**Hand-over after the visit: four-axis palletizing robot**

The customer runs bagging plants for feed and cement. It owns its machines, and its own fitters repair them. It wants a floor-mounted, four-axis palletizing robot arm to take over hand stacking. With similar customers we expect to build 400 a year.

**The work**
- Payload 120 kg, gripper included; reach 2,400 mm from the turning axis to the gripper's axis.
- The load hangs level at all times, also when the power fails.
- With the gripper's axis 1,500 mm out, its mounting face must get from 400 to 1,500 mm above the floor.
- Pallets stand all round. The robot must get to the place behind it from either side.
- Six full-load cycles a minute, two shifts a day.

**What it meets**
- Gripper mount to ISO 9409-1-100-6-M8. At the wrist, the gripper needs two air lines at 7 bar, 24 V and ten signals.
- 400 V three-phase. The control cabinet is a separate job.
- Steel floor plates 750 mm square, which the customer will drill to suit. The cable entry may overhang at the back.
- The plants' trucks lift 1,200 kg, so the robot must weigh less.
- Dust and splashes: IP54.

**Repairs**
- Operators do run robots into the end of travel. After a full-speed, fully loaded overrun at any end, the arm must halt in one piece, and the repair should be a cheap part, not a drive.
- Cables wear out. The fitters want to change them in one shift with the robot still bolted down.
- They want few kinds of spare bearing.

**Money and means**
Factory cost should stay under 24,000 dollars without the cabinet. We are a machine shop that works with a jobbing iron foundry. Tooling for the whole robot may cost 150,000 dollars, and we have few welders.

---

**Keeping the load level**

I start from 120 kg, or 1,180 N, at 2,400 mm. A driven wrist joint could hold the load level, but it is a fifth motor and reducer at the far end of the arm, and it relies on its brake when the power fails. Two parallelograms do it with iron bars. One runs from the turret up the lower arm to a bell crank at the elbow, the other from the crank along the forearm to the wrist. The links are as long as their arms, 950 and 1,010 mm.

The shoulder stands 300 mm ahead of the turning axis and 570 mm up; the flange lies 170 mm ahead of the wrist pivot. With the elbow open to 160°, shoulder and wrist are 1,930 mm apart, and 300 + 1,930 + 170 = 2,400 mm.

The upper parallelogram lies flat with the forearm 40° above level, so the controller stops at 20°. There the load pulls the top link with 1,180 x 0.17 / (0.3 x sin 20°) = 2.0 kN. That is little for the 40 x 62 x 15 mm tapered roller bearings, but one size then serves all six passive pivots, as the fitters want.

The elbow could be driven from the turret by a push rod. With the elbow open to 160°, 20° short of straight, its 6,000 N m peak on a 300 mm crank would put 6,000 / (0.3 x sin 20°) = 58 kN through the rod's pivots. I put motor and reducer at the elbow instead. Their 55 kg cost the shoulder 55 x 9.81 x 0.95 = 510 N m.

**Holding up the arm**

The wrist doesn't tilt, so the load's lever at the shoulder ends at the wrist pivot: 1,180 x 1.93 = 2,280 N m. With the arm's own weight I estimate 5,150 N m. A 5.5 kW motor gives 35 x 162 x 0.8 = 4,540 N m, and its reducer is rated at 3,724, so neither holds the arm alone. Larger ones would work against the cost aim.

A counterweight 0.6 m behind the shoulder would have to take off 2,150 N m, which is 365 kg. It would replace a balancer of some 105 kg, and bring the robot to about 1,290 kg, over the trucks' limit. I use two nested springs in a can that rocks between the turret's cheeks. They pull a lug 198 mm from the shoulder with 8.5 kN at dead centre and 17 kN at full forward lean, so they give 17 x 0.198 = 3.4 kN m there. By my estimate 3,000 N m at most are left to the drive.

The elbow needs about 2,150 N m of its reducer's 2,400. The flange turns about a vertical axis, so weight asks no torque of its drive. A 1.2 x 0.8 m layer of 120 kg has 21 kg m², which the rated 245 N m brings to 420°/s in about 0.6 s.

For the turret and its motor's rotor I take 1,500 kg m² at full reach, of which the load is 120 x 2.4² = 690. Ramps of 0.75 s to 145°/s need 1,500 x 2.53 / 0.75 = 5,060 N m, against a peak of 7,470. Four such ramps in a 10 s cycle average 5,060 x √0.3 = 2,770 N m, against 2,990 rated. Axes 1 and 3 share one type of 4.4 kW motor, which saves a spare. The tilting moment on reducer 1 is about 13,500 N m at the shoulder's peak; its bearings take 20,580.

**Iron, patterns and pins**

Welded arms need no patterns, but turret and arms would be long plate jobs for our few welders, 400 times a year. The tooling budget gives each of twelve castings 12,500 dollars, enough for patterns and core boxes but not for dies. Over the first year that is 375 dollars a robot, so the cost aim also points to sand-cast ductile iron. Most faces get 1.2° of draft or more, machined ones 2 to 4 mm of stock, and the hollow pieces have holes for their cores to stand in.

The lower arm is a box about 170 x 135 mm at its waist, with walls of about 18 mm. The hollow saves roughly 50 kg. Drive peak and balancer together, 12,000 N m, stress it to about 35 MPa where a dent for the rear link's foot leaves some 146 mm of depth. Strength under running loads therefore doesn't size the walls. A crash does where the stops' dogs stand, and there the arm's far wall is 32 mm thick.

Pins and shafts are turned from 42CrMo4 and ground where rolling bearings sit. Most flat lids, plates and cable holders are laser-cut sheet. Motors, reducers, bearings and lip seals are bought. A pilot centres each reducer on its link, and a diamond pin clocks it.

**Past a full turn**

To reach the place behind it from either side, the turret must turn more than 360°. A fixed stop loses the widths of dog and lug, (36 + 44) / 275 rad = 17°. So the lug sits on a slider that the dog pushes along a trough in the base, up to 70 mm to either side of the middle. That allows ±185°.

Cables outside the base would wrap round it at that range. They rise through a hollow reducer instead, in a tube with a plastic liner of 96 mm bore. Motor 1 therefore stands beside the axis and drives through a 28 to 105 tooth pair. About 750 mm of harness takes the 185° of twist each way, or 247° a metre.

**What a crash may break**

At top speed the turret and load carry ½ x 1,500 x 2.53² = 4.8 kJ, and the shoulder about 3 kJ. Steel cups at the ends of axes 1 to 3 stay whole under the drives' peaks, but fold in a crash and are then replaced for the price of a turned part. On axis 1, 41 mm of folding at an estimated 120 kN takes 4.9 kJ. But the drive, still pushing with 7,470 / 0.275 = 27 kN, adds 1.1 kJ, so the cup is too short. It must fold over 4,800 / (120 - 27) = 52 mm, which also asks for a longer trough. The shoulder's 50 mm cups are too short as well. Its drive pushes with 8,640 / 0.184 = 47 kN, so even at 120 kN they would have to fold over 3,000 / (120 - 47) = 41 mm, and the screw heads inside leave only 38. For the opened elbow's cup, the same sum has yet to be done.

The folded elbow has the least room. With its limit at 20°, only 2.4° would lie between its cup and the point where the forearm meets the turret's nose. The motor's rotor alone brings 0.59 kJ, and 590 / 0.042 rad = 14 kN m, over the 12 that I allow reducer 3 for a moment. So I give up some folding range: the elbow stops at 25°, which leaves 7.4°. With the drive still pushing at its peak, reducer 3 then bears 590 / 0.129 rad + 6,000 N m = 10.6 kN m.

The cup there has to fold over that whole way. Forearm and load bring another 0.55 kJ, and their weight up to 2,000 N m, so it must resist with 1,140 / 0.129 rad + 8,000 N m = 16.8 kN m, or 60 kN on its lever of 280 mm. By my estimate a cup 36 mm across with a 2 mm wall folds at about that force. It is 60 mm long, for 36 mm of folding. A stiffer one would harm the reducer and a softer one would let the forearm reach the nose, so its force must be tested under a press.

The forearm's limits relative to level have no hard stop. A cam and a limit switch cut the drives 2° beyond them. That catches a slow overrun; from top speed the brakes need more room. Both ends therefore need a stop with a cup, between forearm and bell crank, and a stronger rear link: with the arm leaning 40° back, the elbow's peak puts 6,000 / (0.49 x sin 21°) = 34 kN through it, and its 100 mm bow makes that some 360 MPa, beyond the yield of common ductile iron. Whether the link's pins and reducer 3 bear the blow has to be worked out.

**Building and mending it**

Stop slider and cups go into the base first. The turret follows with neck ring, reducer 1 and cable tube, then motor 1. Next come reducer 2, its motor and the lower arm. The balancer is closed under a press and pinned between the cheeks. Then follow forearm, bell crank, wrist, links and harness.

The cable clamp and earth bar in the base lie under a lid, with their screws upward, so the harness comes out with the robot on its bolts. The encoders' battery is changed from outside. Motors 2 to 4 come out with their input gears.

**Against the hand-over note**

- Payload and reach: reach met, 2,400 mm; payload met by estimate, 120 kg centred under the flange, with the balancer working. With the outer spring broken the shoulder is overloaded. So the controller must compare motor 2's current with what pose and load ask, and stop the robot and set the brakes when the shoulder bears 700 N m more. That isn't in the model, and has to go into the cabinet's specification. The drive would then run on with up to 3,000 + 700 = 3,700 N m, against its reducer's 3,724. As the 3,000 are an estimate, this margin isn't shown, and the threshold must be set anew once the arm's parts are weighed. While the drive stops and stands, it can bear more. Without any spring the brake must hold 5,150 / 162 = 32 N m; it is bought for 40.
- Level load: met by the links, with or without power.
- Height at 1,500 mm out: met. The face gets up to 1,727 mm; at 400 mm the arm leans 31° forward and the forearm falls 57°.
- Place behind from either side: met, ±185°.
- Six cycles a minute: to be tested, above all the motors' heating. Life at two shifts a day isn't shown; the balancer springs' fatigue and the reducers' hours have to be worked out.
- Gripper mount: met. The screws, the 63 mm recess and the 125 mm rim follow the standard, so grippers can centre in the recess or on the rim.
- 7 bar air, 24 V and signals: met, with two 8 mm hoses and a 12-pole socket.
- 400 V: met.
- Floor plate: met, 650 mm over the feet, with eight M20 bolts.
- Mass: met by estimate, 1,030 kg.
- IP54: to be tested. It is meant for drives, pivots, mated plugs and battery; the base's hollow is open.
- Crash at any end: missed. The cups should save the drives at the ends of axes 1 to 3 once axes 1 and 2 have longer ones and the opened elbow's sum is done, still to be tested, above all at the folded elbow. But the forearm's level limits have only the switch.
- Cable change in one shift: to be tested. At full forward lean the loop round the elbow closes to a radius of about 38 mm where I want 41, so cable life there needs watching, and the loop must be lengthened or its clamp moved until it keeps 41.
- Few spare bearings: met, one size for the six passive pivots, one for the balancer's rod and one for the turret gear, besides plain bushes.
- Factory cost: not costed.
- Tooling: not costed; twelve patterns, no dies.

**Not yet in the model that follows**

- Holding up its release: the forearm's two level stops with the stronger rear link, the longer cups of axes 1 and 2, the longer trough of axis 1, and the wider cable loop at the elbow.

design.py (build123d, millimetres) builds the pieces and their assembly, and ends with product, the parts list, where each made piece names the folder of its shop programs. Its other words: bodies: what moves as one, the first standing still; joins: how the copies of a body hold; joints: a tree, each at 0 in the pose drawn; stops: copies that meet at the end of a range; loops: pins that close a linkage; couples: gears, screws, belts and cables; followers: pushed along until they touch; springs: their two ends; order: each copy with the way it comes from, and how far; show: about six seconds of the product at work; stands: false if it is held, hung or bolted down; mounted: what a wall, door or bench holds; yearly: how many are made in a year; spec: the ratings, loads, sizes and flows of such a product; drives: what moves each axis; tools: tool points with their payload; unit: two parts of one bought reducer or screw; harnesses: wires and cables with their ends, holds and runs, cut to length. Part 1 of 5:

FILE: design.py
"""Four-axis palletizing robot, 120 kg payload, 2400 mm reach."""

import cmath
import math
from collections import defaultdict
from functools import cache
from typing import NamedTuple

from build123d import *


# ---------------------------------------------------------------- frames and kinds of feature

SIDE = Rot(90, 0, 0)  # the plane of the arm: x to the rear, y up, z toward the near side
FLIP = Rot(180, 0, 0)
EYE = "eye"  # in an outline: a circle that it runs round; other points are rounded corners


def polar(radius, degrees, start=(0, 0)):
    return (start[0] + radius * math.cos(math.radians(degrees)), start[1] + radius * math.sin(math.radians(degrees)))


def circle_of(count, diameter, first=0):
    return tuple(polar(diameter / 2, first + 360 * k / count) for k in range(count))


def clusters(count, diameter, step, first=0):
    """Three groups of screws, one over each post of a reducer's carrier."""
    return tuple(polar(diameter / 2, first + post + step * (k - (count - 1) / 2)) for post in (0, 120, 240) for k in range(count))


def grid(dx, dy):
    return tuple((i * dx / 2, j * dy / 2) for i, j in ((1, 1), (-1, 1), (-1, -1), (1, -1)))


def up(x, y, z, turn=0):
    """A face that looks along +z."""
    return Pos(x, y, z) * Rot(0, 0, turn)


def down(x, y, z, turn=0):
    """A face that looks along -z."""
    return up(x, y, z, turn) * FLIP


# ISO 4762 and ISO 273: pitch, head, key, clearance hole, counterbore
METRIC = {3: (0.5, 5.5, 2.5, 3.4, 6.5), 4: (0.7, 7, 3, 4.5, 8), 5: (0.8, 8.5, 4, 5.5, 10), 6: (1, 10, 5, 6.6, 11), 8: (1.25, 13, 6, 9, 15),
          10: (1.5, 16, 8, 11, 18), 12: (1.75, 18, 10, 13.5, 20), 16: (2, 24, 14, 17.5, 26), 20: (2.5, 30, 17, 22, 33), 24: (3, 36, 19, 26, 40)}


class Bolts(NamedTuple):
    """A group of cap screws. face: the tapped face in its piece; grip: from there to the heads."""
    size: int
    length: int
    grip: float
    spots: tuple
    face: Location = Pos()
    fine: float = 0  # the pitch, if it isn't coarse

    @property
    def pitch(self):
        return self.fine or METRIC[self.size][0]

    @property
    def depth(self):
        return self.length - self.grip + max(2, math.ceil(1.5 * self.pitch))

    @property
    def drilled(self):
        return self.length - self.grip + 2 + math.ceil(2.5 * self.pitch)

    def holes(self, face, sunk=0):
        """Their clearance holes in the clamped piece; face bears the heads, sunk below its surface."""
        return Holes(face, self.spots, METRIC[self.size][3], self.grip, METRIC[self.size][4], sunk)


class Holes(NamedTuple):
    """Plain holes below a face, with a counterbore or spot face above it."""
    face: Location
    spots: tuple
    d: float
    depth: float
    sink_d: float = 0
    sunk: float = 0


class Seat(NamedTuple):
    """A machined face, land across, with a stepped bore: (diameter, depth), widest first."""
    face: Location
    land: float
    steps: tuple = ()
    seal: float = 0  # the depth of the lead-in, where a seal enters
    sealed: int = 0  # the step that it enters

    @property
    def lead_ins(self):
        """Depth and angle of the chamfer at each step that has one."""
        return {0: (LEAD_IN, 45)} | ({self.sealed: (self.seal, SEAL_ANGLE)} if self.seal else {}) if self.steps else {}


class Round(NamedTuple):
    """A turned piece that begins at z = start: steps (diameter, up to z) outside and inside; every edge is chamfered."""
    start: float
    outside: tuple
    inside: tuple = ()
    edge: float = 0.5

    def line(self, way):
        """Points (radius, z) of the outside (way 1) or the inside (-1)."""
        steps = self.outside if way > 0 else self.inside or ((0, self.outside[-1][1]),)
        radii = [-way * math.inf, *(d / 2 for d, _ in steps), -way * math.inf]
        points, low = [], self.start
        for (before, r, after), (_, high) in zip(zip(radii, radii[1:], radii[2:]), steps):
            first, last = (bool(r) and way * (r - other) > self.edge for other in (before, after))
            points += [(r - way * self.edge, low), (r, low + self.edge)] if first else [(r, low)]
            points += [(r, high - self.edge), (r - way * self.edge, high)] if last else [(r, high)]
            low = high
        return points


class Reducer(NamedTuple):
    """z = 0 is the carrier's output face; the input lies toward +z."""
    flange_d: float
    body_d: float
    carrier_d: float
    length: float
    case: tuple
    flange: tuple
    bore: float
    bearing: float
    ratio: float
    kg: float


class Motor(NamedTuple):
    """z = 0 is the flange's face; the shaft points to +z."""
    square: float
    corner_d: float
    flange: float
    spigot: float
    circle: float
    screw: int
    shaft_d: float
    shaft: float
    collar: float  # the shaft's shoulder
    key: tuple  # width, height above the axis
    end_screw: tuple  # size, length, thickness of what it clamps the gear with
    body: float
    brake: tuple  # diameter, length
    encoder: tuple
    kg: float


class Gears(NamedTuple):
    module: float
    pinion: int
    wheel: int
    width: float
    web: float
    pilot: float

    @property
    def distance(self):
        return self.module * (self.pinion + self.wheel) / 2


class Clamp(NamedTuple):
    """One half of a block clamp to DIN 3015; the cable runs along x."""
    bore: float
    width: float
    height: float
    span: float
    screw: int
    length: float = 30

    def screws(self, face, thread):
        return Bolts(6, self.screw, self.screw - thread, ((0, self.span / 2), (0, -self.span / 2)), face)


# ---------------------------------------------------------------- axes

SHOULDER = (-300, 570)
LOWER_ARM, FOREARM = 950, 1010
FLANGE_AHEAD, FLANGE_DROP = 170, 135
CRANK_FRONT, CRANK_REAR = polar(300, 140), polar(490, 29)
BASE_TURN, ARM_LEAN, FOREARM_RISE = -36, 30, 11
ARM_ANGLE = 90 - ARM_LEAN
ELBOW = polar(LOWER_ARM, ARM_ANGLE, SHOULDER)
WRIST = polar(FOREARM, 180 - FOREARM_RISE, ELBOW)
TURRET_RANGE, LEAN_BACK, LEAN_FORWARD, ELBOW_RANGE, FLANGE_RANGE = 185, 40, 85, (25, 160), 360
RISE_RANGE, OVERRUN = (-95, 20), 2  # of the forearm above level; from the controller's limits to the opened elbow's stop and the limit switch
SHORT_OVERRUN, FOLD_OVERRUN = 0.8, 0.5  # to the shoulder's two stops, and to the one that keeps the folded forearm off the turret's nose

AT_BASE = Rot(0, 0, BASE_TURN)
AT_ARM = SIDE * up(*SHOULDER, 0, ARM_ANGLE)
AT_FOREARM = SIDE * up(*ELBOW, 0, -FOREARM_RISE)
AT_CRANK = SIDE * Pos(*ELBOW)
AT_REAR_LINK = SIDE * Pos(*SHOULDER) * up(*CRANK_REAR, 0, ARM_ANGLE)
AT_TOP_LINK = SIDE * Pos(*WRIST) * up(*CRANK_FRONT, 0, -FOREARM_RISE)
AT_WRIST = Pos(WRIST[0], 0, WRIST[1])

DRAFT, STOCK, LEAD_IN, SKIM_CORNER = 1.2, 4, 1, 10  # of the castings
PILOT_PLAY, WIDE_PILOT_PLAY, PRESS = 0.04, 0.1, 0.03  # the wide pilots are those of axis 1
SQUEEZED = 0.8  # what is left of an O-ring's cord between two faces
SEAL_ANGLE, SEAL_LEAD, MOTOR_LEAD = 30, 2, 1.2  # lead-ins for seals, and the shorter one for the O-ring on a motor's spigot

# ---------------------------------------------------------------- drives

BIG_MOTOR = Motor(180, 232, 18, 114.3, 200, 12, 35, 79, 29, (10, 20.5), (8, 25, 6), 150, (150, 55), (116, 45), 23)
LONG_MOTOR = BIG_MOTOR._replace(body=187, kg=28)
SMALL_MOTOR = Motor(100, 134, 10, 95, 115, 8, 16, 39, 24, (5, 10), (5, 12, 3), 110, (86, 40), (72, 35), 5.6)
REDUCER_1 = Reducer(440, 380, 340, 101, (14, 97), (44, 86), 138, 24, 35.61, 79.5)
REDUCER_2 = Reducer(295, 252, 222, 131, (39, 121), (63, 93), 52, 20, 162, 44)
REDUCER_3 = Reducer(260, 220, 196, 115, (10, 105), (27, 55), 52, 20, 141, 32)
REDUCER_4 = Reducer(133, 113, 94, 62, (4, 59), (22, 36), 28, 8, 81, 3.8)
GEARS_1 = Gears(2.5, 28, 105, 24, 14, 136)
BACKLASH, KEY_ROOM, SHAFT_PLAY = 0.1, 0.3, 0.02
PINION_1_LENGTH, PINION_1_RECESS, PINION_1_HUB = 64, (44, 13), 56
GEAR_1_SCREWS = Bolts(8, 25, GEARS_1.web, circle_of(6, 170), up(0, 0, 160))
# The centre gear runs in two bearings: the reducer's own under its sleeve, and a 61828 between its hub and the turret's roof
GEAR_BEARING, GEAR_ABUTMENTS, GEAR_SHOULDER, GEAR_FLOAT = (140, 175, 18), (147, 168), 27, 0.3
TUBE_1 = (120, 110, 216, 154, 6)  # outside, bore, length above the flange, flange, its thickness
TUBE_1_SCREWS = Bolts(5, 16, TUBE_1[4], circle_of(4, 140, 45), down(0, 0, 0))
TUBE_1_HOLES = TUBE_1_SCREWS.holes(down(0, 0, -TUBE_1[4]))
TUBE_1_SEAL = (120, 140, 13)
TUBE_1_RING = (117, 2, 16, 3)  # seals the tube in its carrier: bore, cord, where the groove begins, its width

# A pilot centres each carrier on its link, and a diamond pin clocks it
DOWEL, DOWEL_SUNK, DOWEL_EDGE = (8, 20), 11, 0.8
DIAMOND_PIN = Round(0, ((DOWEL[0] + 0.02, DOWEL_SUNK), (DOWEL[0] - PILOT_PLAY, DOWEL[1])), edge=DOWEL_EDGE)  # shank to ISO 286 p6
DIAMOND_LAND, DIAMOND_RELIEF = 1.5, 30  # the width of its head's two lands, and the angle of the flats beside them
CARRIER_DOWELS = {axis: Holes(down(0, 0, 0), (polar(radius, turn),), DOWEL[0], DOWEL_SUNK) for axis, radius, turn in ((1, 145, 30), (2, 85, 62), (3, 78, 53), (4, 31, 270))}
# Mastering: in the pose as drawn, two reamed holes across each joint line up for a gauge pin
GAUGE_D, GAUGE_DEPTH, GAUGE_EAR = 8, 10, 16

# The stops of axes 2 and 3 are steel cups that bear the drive's peak. In a crash they fold, halt the loaded arm from top speed, and are renewed
ARM_CUP, HORN_CUP = (32, 3), (36, 2)  # diameter, wall
ARM_CUP_LENGTH, FOLD_CUP_LENGTH, CUP_BOTTOM = 50, 60, 4  # the folded elbow's cup is a longer horn cup
ANVIL_D, ANVIL_HEIGHT = 50, 15  # the pad on the turret's nose
ANVIL_FLOOR = 6  # under the head of its sunk screw


def gauge_hole(face, depth=GAUGE_DEPTH):
    return Holes(face, ((0, 0),), GAUGE_D, depth)


def facing(holes, place):
    """The same holes in the piece that lies against theirs, which stands at place."""
    return holes._replace(face=place * holes.face * FLIP, spots=tuple((x, -y) for x, y in holes.spots))


def stop_screw(face, grip=CUP_BOTTOM):
    return Bolts(8, 20, grip, ((0, 0),), face)


def taper_port(size, face):
    return Bolts(size, 10, 0, ((0, 0),), face, 1.5)


# ---------------------------------------------------------------- passive pivots

BEARING = (40, 62, 15)  # 32908
BEARING_SEAT = BEARING[1] - PRESS  # ISO 286 P7
PIVOT_SEAL = (48, 62, 6)
PIVOT_GAP = 2
RING_LENGTH = PIVOT_SEAL[2] + PIVOT_GAP
BEARING_DEPTH = PIVOT_SEAL[2] + BEARING[2]
SHOULDER_BORE, CONE_ABUTMENT, CAGE_ROOM = 56, 45, 3  # between these diameters, nothing comes nearer to a bearing's cage side
SHAFT_SEAT = 42  # of the crank's and the wrist's shafts, so that their bearing seats pass it freely
LINK_PLANE, EYE_WIDTH, EYE_R = 135, 50, 39
LUG = (162, 198)  # faces of the bell crank's and the bracket's lugs
SPACER_LENGTH = EYE_WIDTH - 2 * BEARING_DEPTH  # ground to suit each pair of bearings
SHIM = (SHOULDER_BORE, 61.9, 0.5)  # chosen to set the bearings under each cap
PIN_PILOT, PIN_HEAD = 8, (64, 5)
PIN_SPOTS = circle_of(6, 27, 30)
PIN_LENGTH = EYE_WIDTH + 2 * PIVOT_GAP  # from the lug's face to the head
PIN_SCREWS = Bolts(6, 35, 22.5, PIN_SPOTS, down(0, 0, 0.5 - PIN_PILOT))


def lug_seats(x, y):
    """Both faces of a link pin's lug, the pin's pilot bore, and its screw holes."""
    return [Seat(down(x, y, LUG[0]), 90, ((BEARING[0], PIN_PILOT),)), Seat(up(x, y, LUG[1]), 90), PIN_SCREWS.holes(up(x, y, LUG[1] - 6), 6)]


def eye_seats(length):
    """Two bearing seats back to back in each eye of a link."""
    steps = ((BEARING_SEAT, BEARING_DEPTH), (SHOULDER_BORE, EYE_WIDTH - BEARING_DEPTH + 1))
    return [s for x in (0, length) for s in (Seat(up(x, 0, EYE_WIDTH / 2), 90, steps), Seat(down(x, 0, -EYE_WIDTH / 2), 90, steps[:1]))]


# ---------------------------------------------------------------- cable ties

TIE_PLATE = (116, 22, 92, 3)  # length in the flat, width of the arms, across the screws, thickness
TIE_AT, TIE_WAIST, TIE_HEAD = 28, (10, 16), 28  # each tie lies in a waist (length, width), behind a hammer head of this width
TIE_BEND = (42, 25, 3, 0.38)  # the heads are bent away from the harness: where, angle, radius, neutral layer
TIE_SPOTS = ((0, 35), (0, -35))
TIE_BOSS_D = 24
ARM_CLAMP = Clamp(28, 59, 21, 40, 40)  # group 4
MAIN_CLAMP = Clamp(40, 71, 29, 52, 55)  # group 5


def tie_screws(face):
    return Bolts(6, 12, TIE_PLATE[3], TIE_SPOTS, face)


def spot_faces(*groups, land=TIE_BOSS_D + 4):
    return [Seat(g.face * Pos(*spot), land) for g in groups for spot in g.spots]


# ---------------------------------------------------------------- base; its front looks along -y

BASE_SIZE, BASE_CORNER, FOOT, FOOT_TOP, SKIRT = 650, 50, 148, 30, 16
BASE_FLAT, BASE_DIAGONAL, BASE_TOP, BASE_WALL, BASE_DECK = 323, 337, 180, 32, 22
WELL_D, WELL_WALL, WELL_TOP, WELL_FLOOR, WELL_HOLE = 448, 22, 197, (59, 87), 172
DECK_CONE, CABLE_WAY = 305, (126, 72)  # radius where the deck begins to rise; width and roof of the way under the well
BASE_WINDOW = (165, 54, 128)  # width, height, centre above the floor
BASE_WINDOWS = ((225, -14), (315, 14))  # way, shift along the wall
BASE_SLOPE = (15, 15)  # from this y the deck falls toward the rear by so many degrees
BASE_NOTCH = (124, 122, 242)  # width, floor, back wall from the axis
TUNNEL = (320, 520, 170)  # width, face from the axis, top
TUNNEL_MOUTH = (260, 104, 92)  # width, height, centre above the floor
AT_REDUCER_1 = up(0, 0, WELL_FLOOR[1] - 3)
CARRIER_1_SCREWS = Bolts(16, 45, 23, clusters(5, 290, 11, 90), down(0, 0, 0))
PANEL_FACE = Pos(0, TUNNEL[1], TUNNEL_MOUTH[2]) * Rot(0, 0, 180) * SIDE
PANEL = (304, 144, 6)
WASHER_6, WASHER_8 = (6.4, 12, 1.6), (8.4, 16, 1.6)  # ISO 7089
GASKET, GASKET_GAP, GASKET_HOLE = 2, WASHER_6[2], WASHER_6[1] + 0.5  # washers in a gasket's holes stop its squeeze at 20 %
PANEL_SCREWS = Bolts(6, 16, PANEL[2] + GASKET_GAP, grid(284, 124) + ((0, 62), (0, -62)), PANEL_FACE)
# The harness's clamp and the earth bar stand on the tunnel's floor, with their screws upward, under a lid in its roof
TUNNEL_FLOOR, TUNNEL_START = TUNNEL_MOUTH[2] - TUNNEL_MOUTH[1] / 2, 236
LID, LID_OPENING = (248, 176, 3), (210, 160)
LID_SCREWS = Bolts(6, 12, LID[2], grid(230, 130), up(20, 418, TUNNEL[2] + 3))
BASE_CLAMP, CLAMP_PAD = MAIN_CLAMP.screws(up(0, 378, TUNNEL_FLOOR + 3, 90), 8), (32, 74)
EARTH_BAR, EARTH_PITCH = (112, 16, 10), 14
EARTH_BAR_SCREWS = Bolts(6, 20, EARTH_BAR[2], ((-48, 0), (48, 0)), up(92, 418, TUNNEL_FLOOR + 6, 90))  # its two bosses are left bare
EARTH_TERMINALS = Bolts(5, 8, 0, tuple(((k - 2.5) * EARTH_PITCH, 0) for k in range(6)), up(0, 0, EARTH_BAR[2]))
# The tray keeps the harness off the floor between the tunnel and the axis
CABLE_TRAY, TRAY_THICK = [(148, -55, 10), (148, 115, 10), (55, 115, 10), (55, 290, 30), (-55, 290, 30), (-55, 115, 10), (-148, 115, 10), (-148, -55, 10)], 3
CABLE_TRAY_SCREWS = Bolts(6, 12, TRAY_THICK, grid(274, 80), down(0, 350, SKIRT))
ANCHORS = Holes(up(0, 0, FOOT_TOP - 2), grid(444, 590) + grid(590, 444), 22, FOOT_TOP - 2, 38, 2)
BASE_PINS = Holes(up(0, 0, FOOT_TOP), ((-256, 308), (256, 308)), 16, FOOT_TOP)
BASE_EYES = Bolts(20, FOOT_TOP + 2, 0, grid(540, 540), up(0, 0, FOOT_TOP))  # the robot is craned, folded, by four eyebolts here and a spreader
BASE_BOND = Bolts(8, 12, 2 * WASHER_8[2], ((0, 0),), up(-132, 470, TUNNEL[2] + 4))  # left bare, for the cabinet's 16 mm2 conductor
# A faced collar centres the carrier over 10.5 mm, 5 mm before it meets the diamond pin; the turret is then turned until it drops
WELL_COLLAR, WELL_DOWEL_SUNK = (376, 12), 14.5
WELL_SEAT = Seat(AT_REDUCER_1 * Pos(0, 0, WELL_COLLAR[1]), WELL_COLLAR[0] + 8, ((REDUCER_1.carrier_d, WELL_COLLAR[1]),))
WELL_MOUTH = (WELL_D + 8, WELL_TOP - 33)  # milled to clear the neck ring: diameter, floor
WELL_HOLES = CARRIER_1_SCREWS.holes(down(0, 0, WELL_FLOOR[0] + 2), 2)
WELL_DOWEL = facing(CARRIER_DOWELS[1], AT_REDUCER_1)._replace(depth=WELL_DOWEL_SUNK)
WEEP_HOLES = Holes(down(0, 0, WELL_FLOOR[0]), (polar(200, 60), polar(200, 120)), 10, WELL_FLOOR[1] - WELL_FLOOR[0])

# Grease that is pumped in on the turret passes down through reducer 1, and leaves by a rib of the base at a plug in its side
OUTFLOW_SPOT, OUTFLOW_LEVEL, OUTFLOW_D, OUTFLOW_RING = (-148, 0), 70, 8, (12, 2)
CARRIER_1_WAY = Holes(down(0, 0, 0), (OUTFLOW_SPOT,), OUTFLOW_D, REDUCER_1.length)
OUTFLOW = Holes(AT_REDUCER_1 * Pos(0, 0, -SQUEEZED * OUTFLOW_RING[1]), (OUTFLOW_SPOT,), OUTFLOW_D, 11, OUTFLOW_RING[0] + 2 * OUTFLOW_RING[1], SQUEEZED * OUTFLOW_RING[1])
DRAIN_1 = taper_port(16, Pos(2 - BASE_FLAT, 0, OUTFLOW_LEVEL) * Rot(0, -90, 0))
DRAIN_1_WAY = Holes(DRAIN_1.face, DRAIN_1.spots, DRAIN_1.size - DRAIN_1.pitch, BASE_FLAT + OUTFLOW_SPOT[0] + 2)

# Stop of axis 1, on the tunnel: the turret's dog takes a slider along a trough until one of its cups meets the end, a degree past the limit.
# The cup bears the drive's peak, 27 kN, unharmed. In a crash it folds over 41 mm, which holds the dog's force near 120 kN and takes the
# 5 kJ of the loaded arm and its rotor at top speed; the lug then bends with 400 MPa, and the cup is renewed
TROUGH, TROUGH_BLOCK, AT_TROUGH = (340, 54, 52), (384, 88), up(0, 275, 209)
SLIDER, SLIDER_LUG, SLIDER_CORNER = (72, 53, 51), (44, 30, 44), 3
CUP_D, CUP_WALL, CUP_LENGTH = 36, 3, 64
SLIDER_TRAVEL = (TROUGH[0] - SLIDER[0]) / 2 - CUP_LENGTH
CUP_SCREWS = [stop_screw(Pos(way * SLIDER[0] / 2, 0, TROUGH[2] / 2) * Rot(0, 90 * way, 0)) for way in (1, -1)]
TROUGH_COVER, TROUGH_SLOT = (364, 88, 14), (300, 32)
TROUGH_SCREWS = Bolts(8, 20, 6, sum((grid(span, 70) for span in (50, 100, 150, 200, 320)), ()), AT_TROUGH)
GAUGE_1_TURN, GAUGE_1_RADIUS = 20, 255
BASE_GAUGE = gauge_hole(up(*polar(GAUGE_1_RADIUS, GAUGE_1_TURN - BASE_TURN), AT_TROUGH.position.Z))
BASE_CUTS = [WELL_SEAT, ANCHORS, BASE_PINS, BASE_EYES, WELL_HOLES, WELL_DOWEL, WEEP_HOLES, PANEL_SCREWS, CABLE_TRAY_SCREWS, BASE_CLAMP,
             *spot_faces(BASE_BOND, BASE_GAUGE, EARTH_BAR_SCREWS), BASE_BOND, EARTH_BAR_SCREWS, LID_SCREWS, BASE_GAUGE, OUTFLOW, DRAIN_1, DRAIN_1_WAY, TROUGH_SCREWS]

# ---------------------------------------------------------------- neck ring: it turns in the well's mouth, between the case of reducer 1 and the turret

NECK_D, NECK_BRIM, NECK_ROOT, NECK_FACES, NECK_SHELF = 392, 452, 202, (170, 223), 188
NECK_BORE, NECK_SPIGOT = 280, (300, 10)
NECK_SEAL, NECK_GROOVE = (355, 3), (353.8, 362.2)  # outside the screws, whose heads stand in the grease
CASE_1_SCREWS = Bolts(12, 60, 42, circle_of(24, 410), down(0, 0, NECK_FACES[0]))
CASE_1_SEAT = Seat(CASE_1_SCREWS.face, NECK_BRIM + 6, ((REDUCER_1.body_d, 13),), SEAL_LEAD)
MOTOR_1_TURN = 84
NECK_SCREWS = Bolts(12, 40, 22, circle_of(18, 324, -MOTOR_1_TURN)[1:], down(0, 0, NECK_FACES[1]))  # none under the pinion
TURRET_DOWEL = Holes(NECK_SCREWS.face, (polar(162, 170 - MOTOR_1_TURN),), DOWEL[0], DOWEL_SUNK)
NECK_HOLES = NECK_SCREWS.holes(NECK_SCREWS.face * Pos(0, 0, NECK_SCREWS.grip), NECK_FACES[1] - NECK_SCREWS.grip - NECK_SHELF)
NECK_DOWEL = facing(TURRET_DOWEL, Pos())

# ---------------------------------------------------------------- connector plate

# Seen from behind the robot
SOCKET_SPOTS, SOCKET_CUTOUT, SOCKET_HOLES = ((-64, -26), (64, -26)), (86, 36), grid(103, 32)  # size 16 B bulkhead housings
SOCKET_SCREWS = Bolts(4, 10, 4, SOCKET_HOLES)
SOCKET_FLANGE, SOCKET_BODY, SOCKET_INSERT, SOCKET_TAIL = (113, 43), (93, 42), (84, 34), 14
UNION_SPOTS, BULKHEAD_TAIL = ((-78, 32), (-44, 32)), 14
EARTH_SPOT, EARTH_NUT = (-110, 32), (8, 13, 6.8)
BOARD, BOARD_CORNER, BOARD_SPOT, BOARD_HOLES = (96, 34, 1.6), 2, (74, 28), grid(86, 24)
CELL_SPOT, HOLDER_PEGS = (0, 6), ((-23.25, 6), (23.25, -6))  # Keystone 2460, for one AA cell
STANDOFF, STANDOFF_HOLE = 10, 4.2
BATTERY_COVER, BATTERY_ROOM, BATTERY_SPOT = (164, 54, 46), (124, 44, 42), (66, 28)
BATTERY_SCREWS = Bolts(6, 45, 45 - PANEL[2], ((-72, 0), (72, 0)), up(*BATTERY_SPOT, PANEL[2]))
BATTERY_HOLES = BATTERY_SCREWS.holes(up(0, 0, BATTERY_SCREWS.grip - GASKET_GAP), BATTERY_COVER[2] + GASKET_GAP - BATTERY_SCREWS.grip)._replace(depth=BATTERY_SCREWS.grip - GASKET_GAP)
GROMMET, GROMMET_SPOT = (5, 9, 14, 2), (15, 28)  # bore, hole, collar, its thickness

# ---------------------------------------------------------------- turret

DISC_D, DISC, TRAY = 466, (225, 245), (280, 310)
CAN_PLANE, CHEEK_GAP, CHEEK, CHEEK_TOP = 120, 137, 23, 625
TRUNNION = (274, 520)
CHEEK_REAR = [(204, TRAY[0], 25), (312, 455, 150), (*TRUNNION, 55, EYE), (281, 584, 25), (279, CHEEK_TOP + STOCK, 7), (173, CHEEK_TOP + STOCK, 7)]
NEAR_CHEEK = [(-95, TRAY[0], 8), *CHEEK_REAR, (170, 518, 85), (28, 446, 200), (-34, 384, 200), (-88, 312, 20)]
FAR_CHEEK = [(-170, TRAY[0], 6), *CHEEK_REAR, (168, 585, 20), (-170, 585, 6)]
CABLE_WINDOW = [(-135, 300, 5), (85, 300, 5), (85, 520, 50), (-135, 520, 50)]
TRAY_PLAN = [(-290, -80, 15), (-160, -150, 80), (-80, -240, 20), (120, -200, 20), (195, 30, 20), (90, 175, 60), (-200, 200, 25), (-215, 70, 30), (-290, 8, 15)]
NOSE_TOP, NOSE_TIP = 495, -516
PEDESTAL = [(-272, 290, 6), (-152, 290, 6), (-152, 560, 6), (-400, 560, 6), (-400, NOSE_TOP, 6), (NOSE_TIP - 2, NOSE_TOP, 2), (NOSE_TIP - 2, 442, 8), (-420, 433, 90), (-372, 376, 90)]
BUTTRESS = [(-225, 290, 8), (-150, 290, 8), (-150, 550, 8), (-385, 480, 8)]
BUTTRESS_POCKET = [(-222, 325, 10), (-176, 325, 10), (-176, 440, 10), (-290, 400, 10)]
DRUM = [(0, -54), (122, -54), (125, -75), (132, -75), (140, -67), (154, 30), (154, 65), (151, 68), (144, 68), (144, 26), (122, 26), (122, -5), (116, -20), (0, -20)]
RIB_POCKETS = (-98, -84, -70, -56, -42)  # degrees round the disc
CHEEK_PADS = (-11, 114)
CHEEK_TAPS = Bolts(6, 8, 0, tuple((x, z) for x in CHEEK_PADS for z in (331, 343)), SIDE * up(0, 0, CAN_PLANE + CHEEK_GAP + CHEEK + 3))  # for the user's fittings
PEDESTAL_FACES = (-10, 67)
PEDESTAL_TAP = Bolts(8, 12, 0, ((-300, 345),), SIDE * up(0, 0, PEDESTAL_FACES[1]))
MOTOR_1_SPOT, MOTOR_1_PAD, MOTOR_1_BOSS = polar(GEARS_1.distance, MOTOR_1_TURN), 336, 184
GATE_PAD = SIDE * down(MOTOR_1_SPOT[0], 320, -MOTOR_1_SPOT[1] - MOTOR_1_BOSS / 2 - 2)  # where the runner is cut off
AT_SHOULDER = SIDE * Pos(*SHOULDER)
AT_REDUCER_2 = down(0, 0, 115)
CASE_2_SCREWS = Bolts(12, 50, 30, circle_of(24, 274), AT_SHOULDER * up(0, 0, 22))
MOTOR_1_SCREWS = Bolts(12, 35, BIG_MOTOR.flange, circle_of(4, BIG_MOTOR.circle, 45), up(*MOTOR_1_SPOT, MOTOR_1_PAD, 90))
MOTOR_2_SCREWS = MOTOR_1_SCREWS._replace(face=AT_SHOULDER * down(0, 0, -50))
TRUNNION_FACES = [SIDE * up(*TRUNNION, CAN_PLANE + CHEEK_GAP + CHEEK + 2), SIDE * down(*TRUNNION, CAN_PLANE - CHEEK_GAP - CHEEK - 2)]
TRUNNION_PIN = (68, 6, 42, 32, 18)  # flange, its thickness, seat, journal, its length
# A pad inside each cheek is faced through the trunnion's bore; the balancer keeps 1 mm from these, and 4 from the cast skin
THRUST_PAD, TRUNNION_WALL = 56, CHEEK + 5
THRUST_PADS = [Seat(face * down(0, 0, -TRUNNION_WALL), THRUST_PAD + 8) for face in TRUNNION_FACES]
TRUNNION_SCREWS = [Bolts(6, 16, TRUNNION_PIN[1], circle_of(6, 55, 30), face) for face in TRUNNION_FACES]
FOOT_MIDDLE, FOOT_LINE, BRACKET_FOOT = 226, CHEEK_GAP + 12, 14
BRACKET_FACE = Pos(FOOT_MIDDLE, -CAN_PLANE, CHEEK_TOP)
BRACKET_SCREWS = Bolts(8, 25, 8, tuple((x, y) for y in (-FOOT_LINE, FOOT_LINE) for x in (-28, 2, 32)), BRACKET_FACE)
BRACKET_DOWELS = Holes(BRACKET_FACE, ((-13, -FOOT_LINE), (-13, FOOT_LINE)), DOWEL[0], 12)
# A dog on the lower arm carries the cup that lands on the nose's anvil; leaning back, it meets a like cup on a lug behind the drum.
# Nose and lug are drafted against the dog, so that each cup is met square
AT_DOG = Rot(0, 0, 90 - LEAN_FORWARD - SHORT_OVERRUN)
STOP_RADIUS, STOP_PLANE, DOG_THICK = 184, 38, 52
STOP_DRAFTS = 2  # what the drafts of two faces add to the room between them, in the cups' plane
DOG_FRONT = SHOULDER[1] - NOSE_TOP - ANVIL_HEIGHT - ARM_CUP_LENGTH + STOP_DRAFTS
DOG = (158, 226, DOG_FRONT - DOG_THICK, DOG_FRONT, 18)  # from, to, rear face, front face, far end
AT_BACK_STOP, BACK_STOP_FACES = AT_SHOULDER * Rot(0, 0, 90 - LEAN_BACK - SHORT_OVERRUN) * AT_DOG, (-18, 66)
BACK_STOP_SEAT = DOG[2] - ARM_CUP_LENGTH + STOP_DRAFTS
BACK_STOP = [(-10, -150, 6), (4, -182, 6), (138, -150, 60), (208, -114, 10), (208, BACK_STOP_SEAT, 5), (152, BACK_STOP_SEAT, 14), (134, -30, 6)]
ANVIL_SCREW, BACK_STOP_SCREW = (stop_screw(place * Rot(DRAFT - 90, 0, 0) * Pos(0, face - STOP_PLANE), grip) for place, face, grip in (
    (SIDE * Pos(SHOULDER[0] - STOP_RADIUS, NOSE_TOP, PEDESTAL_FACES[0]), PEDESTAL_FACES[0], ANVIL_FLOOR),
    (AT_BACK_STOP * Pos(STOP_RADIUS, BACK_STOP_SEAT, BACK_STOP_FACES[0]), BACK_STOP_FACES[0], CUP_BOTTOM)))
TURRET_DOG = (296, 36, 227)  # reach, width, underside
GAUGE_2_SPOT, GAUGE_1_EAR = (112, -126), (258, 278)
TURRET_GAUGES = [gauge_hole(down(*polar(GAUGE_1_RADIUS, GAUGE_1_TURN), GAUGE_1_EAR[0]), GAUGE_1_EAR[1] - GAUGE_1_EAR[0]),
                 gauge_hole(AT_ARM * up(*GAUGE_2_SPOT, BACK_STOP_FACES[1]), BACK_STOP_FACES[1] - BACK_STOP_FACES[0])]
# A mast on the far cheek holds the harness high on axis 1, so that it has a long upright stretch to twist in
MAST, MAST_THICK = [(-65, 535, 6), (76, 535, 6), (76, 630, 10), (40, 680, 20), (40, 860, 8), (-40, 860, 8), (-65, 590, 20)], 8
MAST_SCREWS = Bolts(8, 20, MAST_THICK, ((-45, 552), (5, 566), (55, 552)), SIDE * up(0, 0, CAN_PLANE - CHEEK_GAP - CHEEK - 4))
MAST_TAPS = facing(MAST_SCREWS, Pos())
MAST_CLAMP = MAIN_CLAMP.screws(up(0, 840, MAST_THICK, 90), MAST_THICK)
TURRET_TIE = tie_screws(up(-170, 142, TRAY[1] + 8, 180))
GREASE_1 = Bolts(8, 8, 0, ((-75, -95),), up(0, 0, TRAY[1]), 1)
GREASE_2 = Bolts(8, 8, 0, ((0, -104), (0, 104)), MOTOR_2_SCREWS.face, 1)
NECK_SEAT = Seat(NECK_SCREWS.face, NECK_D + 8, ((NECK_SPIGOT[0], NECK_SPIGOT[1] + 2),))
GEAR_SEAT = Seat(AT_REDUCER_1 * GEAR_1_SCREWS.face * down(0, 0, GEAR_SHOULDER), 216,
                 ((GEAR_BEARING[1], GEAR_BEARING[2] + GEAR_FLOAT), (GEAR_ABUTMENTS[1], 20), (TUBE_1_SEAL[1], 20 + TUBE_1_SEAL[2])), SEAL_LEAD, 2)
GEAR_CHAMBER = [(0, 190), (147, 190), (146, 232), (140, 238), (139, 274, 5), (105, 274), (102, 267), (80, 267), (79, 287), (64, 287), (64.5, 304), (68, TRAY[1] + 1),
                (0, TRAY[1] + 1)]
MOTOR_1_SEAT = Seat(MOTOR_1_SCREWS.face, 0, ((BIG_MOTOR.spigot, 6), (82, 97)), MOTOR_LEAD)
CASE_2_SEAT = Seat(AT_SHOULDER * up(0, 0, 68), 0, ((REDUCER_2.flange_d + 2, 46), (REDUCER_2.body_d, 76)), SEAL_LEAD, 1)
MOTOR_2_SEAT = Seat(MOTOR_2_SCREWS.face, 238, ((BIG_MOTOR.spigot, 6), (60, 31)), MOTOR_LEAD)
TRUNNION_SEATS = [Seat(face, 90, ((TRUNNION_PIN[2], TRUNNION_WALL + STOCK),)) for face in TRUNNION_FACES]
SLING_HOLE = Holes(SIDE * down(141, 566, CAN_PLANE - CHEEK_GAP - CHEEK), ((0, 0),), 14, CHEEK)


def grease_ways(ports, wall):
    """A nipple's or a drain plug's tapped holes, drilled on into the gear chamber."""
    return [ports, Holes(ports.face, ports.spots, 5, wall)]


GREASE_1_WAYS, GREASE_2_WAYS = grease_ways(GREASE_1, 37), grease_ways(GREASE_2, 31)
MOTOR_1_PAD_SIZE = (190, 190)
TURRET_CUTS = [NECK_SEAT, GEAR_SEAT, MOTOR_1_SEAT, CASE_2_SEAT, MOTOR_2_SEAT, *TRUNNION_SEATS, *THRUST_PADS, NECK_SCREWS, CASE_2_SCREWS, MOTOR_1_SCREWS,
               MOTOR_2_SCREWS, *TRUNNION_SCREWS, BRACKET_SCREWS, BRACKET_DOWELS, ANVIL_SCREW, BACK_STOP_SCREW, TURRET_DOWEL, *TURRET_GAUGES, CHEEK_TAPS, PEDESTAL_TAP,
               *spot_faces(TURRET_TIE, MAST_TAPS), TURRET_TIE, MAST_TAPS, *GREASE_1_WAYS, *GREASE_2_WAYS, SLING_HOLE]

# ---------------------------------------------------------------- link bracket, in the plane of the arm

LINK_FOOT = (SHOULDER[0] + CRANK_REAR[0], SHOULDER[1] + CRANK_REAR[1])
ARCH_SIDE = [(177, CHEEK_TOP - 20, 8), (282, CHEEK_TOP - 20, 8), (269, 692, 60), (249, 778, 8), (129, 778, 8), (162, 692, 120)]
ARCH_LEG = (119, 139)  # half spans
ARCH_BACK = [(ARCH_LEG[1], 676, 20), (42, 742, 80), (-60, 766, 15), (-78, 760, 10), (-ARCH_LEG[1], 692, 20)]  # from the far side to the near one
ARCH_SOFFIT = [(-ARCH_LEG[0], 684, 40), (-62, 748, 40), (36, 724, 80), (ARCH_LEG[0], 666, 25)]
ARCH_SKEW = [(90, 160), (134, 160), (180, 30), (184, -50), (90, -50)]  # from above: the front edge falls back toward the far leg
BRACKET_LUG = [(*LINK_FOOT, 38, EYE), (140, 750, 6), (252, 750, 6), (248, 764, 10)]
BRACKET_SOLE = SIDE.inverse() * BRACKET_FACE * FLIP
BRACKET_CUTS = [*lug_seats(*LINK_FOOT), BRACKET_SCREWS.holes(BRACKET_SOLE * down(0, 0, -BRACKET_SCREWS.grip), BRACKET_FOOT - BRACKET_SCREWS.grip),
                BRACKET_DOWELS._replace(face=BRACKET_SOLE, depth=BRACKET_FOOT)]

# ---------------------------------------------------------------- lower arm: x toward the elbow, y forward

ARM_FACES, ARM_PARTING, ARM_WALL, HEAD_FACE = (80, 215), 116, 18, 120
ROD_PIN, HEAD_R = (-79, -182), 120
ARM_OUTLINE = [(-6, -5, 139, EYE), (-112, -118, 50), (*ROD_PIN, 39, EYE), (20, -160, 200), (160, -138, 900), (430, -112, 2000), (760, -102, 1500),
               (LOWER_ARM, 0, HEAD_R, EYE), (690, 60, 900), (400, 52, 1300), (190, 86, 1200)]
ARM_ROOM = [(150, -118, 15), (430, -94, 2000), (665, -87, 20), (790, -5, 30), (790, 62, 12), (688, 42, 600), (400, 34, 1300), (150, 74, 15)]
ARM_CORE_HOLES, CORE_HOLE_D = ((290, -28), (700, -6)), 76
DOG_BEDS, DOG_BED_WALL = ((100, 266), (505, 676)), 32  # from, to: the far wall is thicker under each dog
DENT_SPOT, DENT_D, DENT_ENDS = (473, -151), 120, (102, 201)  # in the rear flank, for the rear link's foot while the cup behind the drum folds
HEAD_RELIEF = [(850, 150, 8), (850, 62, 40), (880, 22, 16), (880, 3, 8), (850, -18, 12), (836, -19, 16), (757, -64, 200), (680, -104, 100), (640, -160, 8), (1100, -160, 8), (1100, 150, 8)]
HUB_POCKET, HUB_FLOOR, HUB_TUBE, HUB_RIB, HUB_RIBS = 240, 146, (94, 74), 9, (58, 178, 298)
CLEVIS, CLEVIS_ROOT = 44, 156
YOKE_FACES, YOKE_R = (200, 225), 56
YOKE_OUTLINE = [(0, 0, YOKE_R, EYE), (-138, 26, 10), (-138, -18, 10)]

CARRIER_2_SCREWS = Bolts(12, 45, 23, clusters(5, 194, 17, 2) + clusters(3, 140, 22, 2), down(0, 0, 0))
CARRIER_3_SCREWS = Bolts(12, 45, 25, clusters(5, 156, 16, -7), down(0, 0, 0))
AT_REDUCER_3 = down(0, 0, 85)
YOKE_SCREWS = Bolts(8, 30, 17, ((-102, -4), (-102, 20), (-124, 14)), up(LOWER_ARM, 0, YOKE_FACES[0]))
YOKE_DOWELS = Holes(YOKE_SCREWS.face, ((-81, 13), (-128, -8)), DOWEL[0], 12)  # in arm and yoke, reamed in the set-up that bores the bearing's seat
YOKE_PAD, YOKE_PAD_SIZE = up(846, 0, YOKE_FACES[0]), (78, 240)
# The folded forearm comes down with its underside on a cup, which a dog on the arm's far face carries
FOLD_SPOT, FOLD_SLOPE, FOLD_PLANE, FOLD_DRAFT = (-300, -94), 10, 20, 2.3
AT_FOLD = up(LOWER_ARM, 0, 0, FOLD_OVERRUN - ELBOW_RANGE[0]) * up(*FOLD_SPOT, 0, -FOLD_SLOPE) * Pos(0, -FOLD_CUP_LENGTH)
ELBOW_DOG = (76, 56, -4, 3.5)  # width, thickness, far end, its face at the root
DOG_ROOT = ARM_FACES[0] + 8  # both dogs are drafted from this level
DOG_SCREW = stop_screw(AT_DOG * Pos(STOP_RADIUS, DOG_FRONT, DOG_ROOT) * Rot(-90 - DRAFT, 0, 0) * Pos(0, DOG_ROOT - STOP_PLANE))
FOLD_SCREW = stop_screw(AT_FOLD * Pos(0, ELBOW_DOG[3], DOG_ROOT) * Rot(-90 - FOLD_DRAFT, 0, 0) * Pos(0, DOG_ROOT - FOLD_PLANE))
# Opened, a dog on the forearm's root meets a lighter cup on a horn of the head, so that no stop loads the crank or the links
AT_HORN, HORN_RADIUS, HORN_PLANE, HORN_END = up(LOWER_ARM, 0, 0, -38), 170, 85, 52
HORN, HORN_PAD = [(80, -74, 6), (204, -22, 8), (204, 0, 4), (80, 0, 4)], [(138, -44, 6), (202, -20, 6), (202, 1, 4), (138, 1, 4)]
HORN_RELIEF = [(0, HORN_END - 1), (160, HORN_END - 1), (136, 72), (0, 72)]  # passes the forearm's edge over the cup's whole stroke
HORN_SCREW = stop_screw(AT_HORN * Pos(HORN_RADIUS, HORN_PAD[-1][1], ARM_PARTING) * Rot(-90 - DRAFT, 0, 0) * Pos(0, ARM_PARTING - HORN_PLANE))
HUB_SKIRT = [(129, 82), (130, 70, 2), (147, 70, 2), (148, ARM_PARTING), (147.8, ARM_PARTING + 9), (130, 206), (129, 206)]  # covers the reducer's screws, up to a seam at the drum
MARK_PAD = (up(838, 94, 0, 13), (36, 16), 192)  # on the head's front flank; it runs down to the parting
GAUGE_3_TURN, GAUGE_3_RADIUS = 194, 152
ARM_GAUGES = [gauge_hole(down(*spot, ARM_FACES[0])) for spot in (GAUGE_2_SPOT, polar(GAUGE_3_RADIUS, GAUGE_3_TURN, (LOWER_ARM, 0)))]
ARM_EYE = Bolts(12, 20, 0, ((0, 0),), down(815, 40, ARM_FACES[0]))  # for a hoist ring
ARM_TIES = [tie_screws(up(x, y, ARM_FACES[1] + 10, turn)) for x, y, turn in ((195, -14, 22), (668, -20, -6))]
ROD_PIN_D, ROD_PIN_HEAD, ROD_PIN_FACE = 30, (62, 8), ARM_FACES[1] - 6
ROD_BEARING = (25, 52, 23)  # BS2-2205-2RS/C3, in a seat to ISO 286 P7
ROD_SPACER_LENGTH = 14  # the pin's shoulder clamps the inner ring against it
ROD_PIN_GAP = 0.3  # under the pin's head, so that only the shoulder seats
ROD_PIN_SHANK = ROD_PIN_FACE - CAN_PLANE - ROD_BEARING[2] / 2
ROD_PIN_SEAT = Seat(up(*ROD_PIN, ROD_PIN_FACE), ROD_PIN_HEAD[0] + 2, ((ROD_PIN_D, ROD_PIN_SHANK + ROD_BEARING[2] + ROD_SPACER_LENGTH),))
ROD_PIN_HOLE = Holes(ROD_PIN_SEAT.face * Pos(0, 0, -ROD_PIN_SEAT.steps[0][1]), ((0, 0),), ROD_BEARING[0], 15)
ROD_PIN_SCREWS = Bolts(5, 12, 3, circle_of(4, 47), ROD_PIN_SEAT.face)
HUB_SEAT = Seat(down(0, 0, ARM_FACES[0]), 0, ((REDUCER_2.carrier_d, 35),))
HEAD_SEAT = Seat(down(LOWER_ARM, 0, ARM_FACES[0]), 0, ((REDUCER_3.carrier_d, 5),))
CRANK_SEAT = Seat(up(LOWER_ARM, 0, LUG[0] - PIVOT_GAP), 110, ((BEARING_SEAT, BEARING_DEPTH), (SHOULDER_BORE, BEARING_DEPTH + CAGE_ROOM)))
ARM_DOWELS = [facing(CARRIER_DOWELS[2], AT_REDUCER_2), facing(CARRIER_DOWELS[3], Pos(LOWER_ARM, 0) * AT_REDUCER_3)]
ARM_CUTS = [HUB_SEAT, HEAD_SEAT, CRANK_SEAT, ROD_PIN_SEAT, CARRIER_2_SCREWS.holes(up(0, 0, HUB_FLOOR - 8), 8),
            CARRIER_3_SCREWS.holes(up(LOWER_ARM, 0, HEAD_FACE - 10), 10), YOKE_SCREWS, YOKE_DOWELS, ROD_PIN_SCREWS, *spot_faces(*ARM_TIES), *ARM_TIES,
            ROD_PIN_HOLE, *ARM_DOWELS, *ARM_GAUGES, ARM_EYE, DOG_SCREW, FOLD_SCREW, HORN_SCREW]
CAP_THICK, ELBOW_CAP_D, WRIST_CAP_D = 8, 100, 92
ELBOW_CAP_SCREWS = Bolts(5, 12, 3, circle_of(8, 84, 10), up(0, 0, YOKE_FACES[1]))
YOKE_MOUTH = Seat(down(0, 0, YOKE_FACES[0]), 0, ((BEARING_SEAT, PIVOT_SEAL[2]),))  # the seal enters from the crank's side
YOKE_CUTS = [Seat(up(0, 0, YOKE_FACES[1]), 0, ((BEARING_SEAT, 26),)), ELBOW_CAP_SCREWS, YOKE_SCREWS.holes(up(0, 0, YOKE_FACES[1] - 8), 8),
             YOKE_DOWELS._replace(face=up(0, 0, YOKE_FACES[1]), depth=25), YOKE_MOUTH]

# ---------------------------------------------------------------- forearm: the wrist lies at -x

# x, underside, top, half width
FOREARM_ROWS = [(-1010, -46, 42, 48), (-920, -42, 48, 48), (-830, -33, 59, 49), (-720, -36, 73, 50), (-610, -45, 84, 52), (-500, -59, 92, 54),
                (-380, -80, 100, 56), (-260, -101, 107, 57), (-140, -119, 114, 58), (-20, -126, 120, 58)]
FOREARM_WALL, FOREARM_EDGE, ROOT_R, TIP_R, TIP_HALF = 10, 18, 133, 50, 75
ROOT_ROOM = [(0, -31), (104, -31, 5), (106, 0), (103, 90), (0, 90)]  # cored for the reducer
CASE_3_SCREWS = Bolts(10, 45, 28, circle_of(20, 240), up(0, 0, 30))
MOTOR_3_TURN = 110  # its plugs and their cables stay behind the forearm
MOTOR_3_SCREWS = MOTOR_2_SCREWS._replace(face=down(0, 0, -65, MOTOR_3_TURN))
GREASE_3 = Bolts(8, 8, 0, ((0, -104), (0, 104)), MOTOR_3_SCREWS.face, 1)
CASE_3_SEAT = Seat(CASE_3_SCREWS.face, 2 * ROOT_R + 4, ((REDUCER_3.body_d, 65),), SEAL_LEAD)
MOTOR_3_SEAT = Seat(MOTOR_3_SCREWS.face, 2 * ROOT_R + 4, ((BIG_MOTOR.spigot, 6), (60, 31)), MOTOR_LEAD)
TIP_SEATS = [Seat(up(-FOREARM, 0, TIP_HALF), 110, ((SHAFT_SEAT, TIP_HALF),)), Seat(down(-FOREARM, 0, -TIP_HALF), 110, ((SHAFT_SEAT, TIP_HALF),))]
SHAFT_GROOVE = (40, 14)  # the wrist's shaft slides in up to its collar, and a set screw in this groove locks it
SHAFT_LOCK = Bolts(10, 25, SHAFT_GROOVE[0] / 2 + 25 - TIP_R, ((0, 0),), Pos(-FOREARM, TIP_R) * Rot(-90, 0, 0))
HATCH, HATCH_OPENING = (108, 56, 2), (72, 32)
HATCH_SCREWS = Bolts(4, 10, HATCH[2], ((-46, 0), (46, 0)), up(-266, 22, 60))
FOREARM_CORE_HOLES, CORE_RIM = ((-455, 14, 60), (-740, 17, 44)), 57  # x, y, diameter
STOP_BLOCK = [(-204, -52, 8), (-139, -52, 8), (-139, 32, 8), (-208, 14, 8)]
STOP_BLOCK_FACE, STOP_LEDGE = 72, (70, 9, 3, -179, -54)
STOP_PAD, STOP_PAD_SIZE, HATCH_PAD = up(-175, -13, STOP_BLOCK_FACE), (96, 106), (116, 70)
ZERO_PLATE = (22, 42, 2)  # bears the encoders' counts at the mastering pose
ZERO_SCREWS = Bolts(4, 10, ZERO_PLATE[2], ((0, -13), (0, 13)), up(-156, -4, STOP_BLOCK_FACE))
# The dog for the horn's cup ends short of the top link's plane
OPEN_DOG, OPEN_DOG_ENDS = (60, 40), (-20, 113)
AT_OPEN_DOG = Rot(0, 0, ELBOW_RANGE[1] + OVERRUN) * Pos(-LOWER_ARM, 0) * AT_HORN * Pos(HORN_RADIUS, ARM_CUP_LENGTH - 1.5 + OPEN_DOG[1] / 2)
TOP_PAD = (up(-286, 104, 0, 3), (44, 18), 22)  # place, size, half width
# A cam on the tip's far end works the wrist's limit switch, which cuts the drives just beyond each end of the forearm's rise:
# 18 degrees before the upper parallelogram lies flat, and 13 before the forearm meets motor 4
CAM_LOW, CAM_HIGH, CAM_WIDTH, ROLLER_R, PLUNGER_LEVEL, PRE_TRAVEL = 41, 45, 14, 6, 8, 1.8
ROLLER_WAY = 180 - math.degrees(math.asin(PLUNGER_LEVEL / (CAM_LOW + ROLLER_R + PRE_TRAVEL)))
CAM_LEAD, CAM_RAMP = (math.degrees(math.acos(low / high)) for low, high in ((CAM_LOW + ROLLER_R, CAM_LOW + ROLLER_R + PRE_TRAVEL), (CAM_LOW, CAM_HIGH + 0.3)))
CAM_DWELL = [ROLLER_WAY + rise + way * (OVERRUN - CAM_LEAD) for rise, way in zip(RISE_RANGE, (-1, 1))]
CAM_FACE = TIP_SEATS[1].face
CAM = [(0, 0, CAM_LOW, EYE), (*polar(CAM_HIGH + 0.3, CAM_RAMP - CAM_DWELL[0]), 5), (0, 0, CAM_HIGH, EYE), (*polar(CAM_HIGH + 0.3, -CAM_RAMP - CAM_DWELL[1]), 5)]
GAUGE_3_EAR = 18
FOREARM_GAUGE = gauge_hole(Rot(0, 0, GAUGE_3_TURN + ARM_ANGLE + FOREARM_RISE) * up(GAUGE_3_RADIUS, 0, GAUGE_3_EAR), 2 * GAUGE_3_EAR)
FOREARM_EYE = Bolts(12, 22, 0, ((0, 0),), down(-275, 66, -67))  # for a hoist ring
FOREARM_TIES = [tie_screws(down(-188, 56, -66, -100)), tie_screws(down(-360, -14, -66, 170)), tie_screws(down(-570, 10, -62, 210))]
GREASE_3_WAYS = grease_ways(GREASE_3, 31)
FOREARM_CUTS = [CASE_3_SEAT, MOTOR_3_SEAT, *TIP_SEATS, CASE_3_SCREWS, MOTOR_3_SCREWS, *GREASE_3_WAYS, HATCH_SCREWS, ZERO_SCREWS, SHAFT_LOCK,
                *spot_faces(*FOREARM_TIES, FOREARM_EYE), *FOREARM_TIES, FOREARM_EYE, FOREARM_GAUGE]

# ---------------------------------------------------------------- bell crank and links

CRANK_PLANE, CRANK_HUB_R, LUG_R = sum(LUG) / 2, 54, 37
CRANK_ARM = [(0, 0, CRANK_HUB_R - 2, EYE), (-20, 104, 300), (*CRANK_FRONT, LUG_R - 2, EYE), (-140, 74, 600)]
# Beside the hub, the web's lower edge passes the arm's head while a cup folds against the anvil
CRANK_WEB = [(0, 0, 32, EYE), (108, 33, 200), (250, 120, 700), (*CRANK_REAR, LUG_R - 2, EYE), (110, 140, 830), (-200, 205, 10)]
CRANK_POCKET = [(30, 30, 12), (114, 49, 100), (250, 132, 500), (370, 199, 8), (356, 233, 8), (111, 128, 800), (-165, 186, 8), (-170, 160, 8)]
CRANK_WINDOW = [(40, 80, 10), (84, 136, 8), (-12, 136, 8)]
CRANK_CLAMP_SCREWS = Bolts(6, 16, 6, ((-16, 0), (16, 0)), up(-165, 168, LUG[1], -52))
CLAMP_SCREWS = ARM_CLAMP.screws(up(-54, 36, CRANK_CLAMP_SCREWS.grip), CRANK_CLAMP_SCREWS.grip)
CLAMP_PLATE = [(-30, -12, 5), (28, -12, 5), (28, 12, 5), (-36, 67, 5), (-71, 67, 5), (-71, 0, 5)]
CRANK_CUTS = [Seat(down(0, 0, LUG[0]), 120, ((SHAFT_SEAT, 37),)), Seat(up(0, 0, LUG[1]), 120), *lug_seats(*CRANK_FRONT), *lug_seats(*CRANK_REAR),
              *spot_faces(CRANK_CLAMP_SCREWS), CRANK_CLAMP_SCREWS]
LINK_THICK, LINK_WEB, LINK_DEPTH, LINK_RIM = 36, 16, 46, 8
TOP_LINK_PADS, REAR_LINK_PADS, LINK_BOW = (58, 278, 500, 722, 940), (78, 475, 872), 100
PAD_LENGTH = 50


def on_link(length, bow, x):
    """The point of a link's centre line, an arc from eye to eye, at x."""
    radius = (length ** 2 / 4 + bow ** 2) / (2 * bow) if bow else 0
    return (x, radius - bow - math.sqrt(radius ** 2 - (x - length / 2) ** 2) if bow else 0)


def link_cuts(length, bow, pads):
    """Bearing seats, and a spot-faced, tapped hole in each pad for the user's hose clips."""
    taps = Bolts(8, 12, 0, tuple(on_link(length, bow, x) for x in pads), up(0, 0, LINK_THICK / 2 - 1.5))
    return [*eye_seats(length), *spot_faces(taps), taps]


REAR_LINK_CUTS, TOP_LINK_CUTS = link_cuts(LOWER_ARM, LINK_BOW, REAR_LINK_PADS), link_cuts(FOREARM, 0, TOP_LINK_PADS)

# ---------------------------------------------------------------- wrist: the origin is its pivot

WRIST_FLOOR, WRIST_WALL, WRIST_FACE, WRIST_LUG_R, WRIST_NECK = (-55, -5), 14, 108, 48, (140, -74)
WRIST_PLAN = [(-245, -104, 48), (10, -104, 20), (10, 143, 20), (-245, 143, 94), (-247.5, 0, 300)]
WRIST_SIDE = [(0, 0, WRIST_LUG_R, EYE), (-140, 152, 200), (-205, 200, 10), (-275, 190, 10), (-275, WRIST_FLOOR[0], 10), (-45, WRIST_FLOOR[0], 100)]
WRIST_WINDOW = [(-146, -5, 12), (-38, -5, 13), (-146, 96, 16)]
WRIST_RIM = [(-62, 230), (-62, 140), (30, 104), (125, 28), (150, 28), (150, 230)]  # y, z: the wall falls toward the far side
AT_REDUCER_4 = up(-FLANGE_AHEAD, 0, -110)
MOTOR_4_PAD = 0
CASE_4_SCREWS = Bolts(5, 25, 14, circle_of(16, 123, 180 / 16), down(-FLANGE_AHEAD, 0, WRIST_NECK[1]))
MOTOR_4_SCREWS = Bolts(8, 20, SMALL_MOTOR.flange, circle_of(4, SMALL_MOTOR.circle, 45), up(-FLANGE_AHEAD, 0, MOTOR_4_PAD, 90))
WRIST_CAP_SCREWS = [Bolts(5, 12, 3, circle_of(6, 78, 30), SIDE * face) for face in (up(0, 0, WRIST_FACE), down(0, 0, -WRIST_FACE))]
WRIST_PIN_SEAT = Seat(SIDE * up(*CRANK_FRONT, WRIST_FACE), 90, ((BEARING[0], PIN_PILOT),))
WRIST_PIN_SCREWS = Bolts(6, 75, PIN_PILOT + PIN_LENGTH - 1, PIN_SPOTS, WRIST_PIN_SEAT.face * Pos(0, 0, -PIN_PILOT))
WRIST_SEATS = [Seat(b.face, 104, ((BEARING_SEAT, WRIST_FACE - TIP_HALF - 1),)) for b in WRIST_CAP_SCREWS]
CASE_4_SEAT = Seat(CASE_4_SCREWS.face, 150, ((REDUCER_4.body_d, 28),), SEAL_LEAD)
MOTOR_4_SEAT = Seat(MOTOR_4_SCREWS.face, 0, ((SMALL_MOTOR.spigot, 5), (44, 23)), MOTOR_LEAD)
# Grease enters above reducer 4 and leaves below it, by the plug in the tool flange
GREASE_4 = Bolts(8, 8, 0, ((0, 0),), Pos(-250, 34, -34) * Rot(0, -90, 0), 1)
GREASE_4_WAYS = grease_ways(GREASE_4, 50)
GAUGE_4_TURN = 90  # axis 4 is mastered by a gauge with two pins, in the neck and in the flange
WRIST_GAUGE = gauge_hole(up(-FLANGE_AHEAD, 0, WRIST_NECK[1] + 9, GAUGE_4_TURN) * Pos(WRIST_NECK[0] / 2, 0) * Rot(0, 90, 0), 7)
WRIST_TIE = tie_screws(SIDE * down(-105, -12, -151, 145))
WRIST_PADS = [Bolts(6, 8, 0, ((0, 7), (0, -7)), SIDE * up(x, -25, WRIST_FACE - 2)) for x in (-142, -81)]  # for the user's fittings
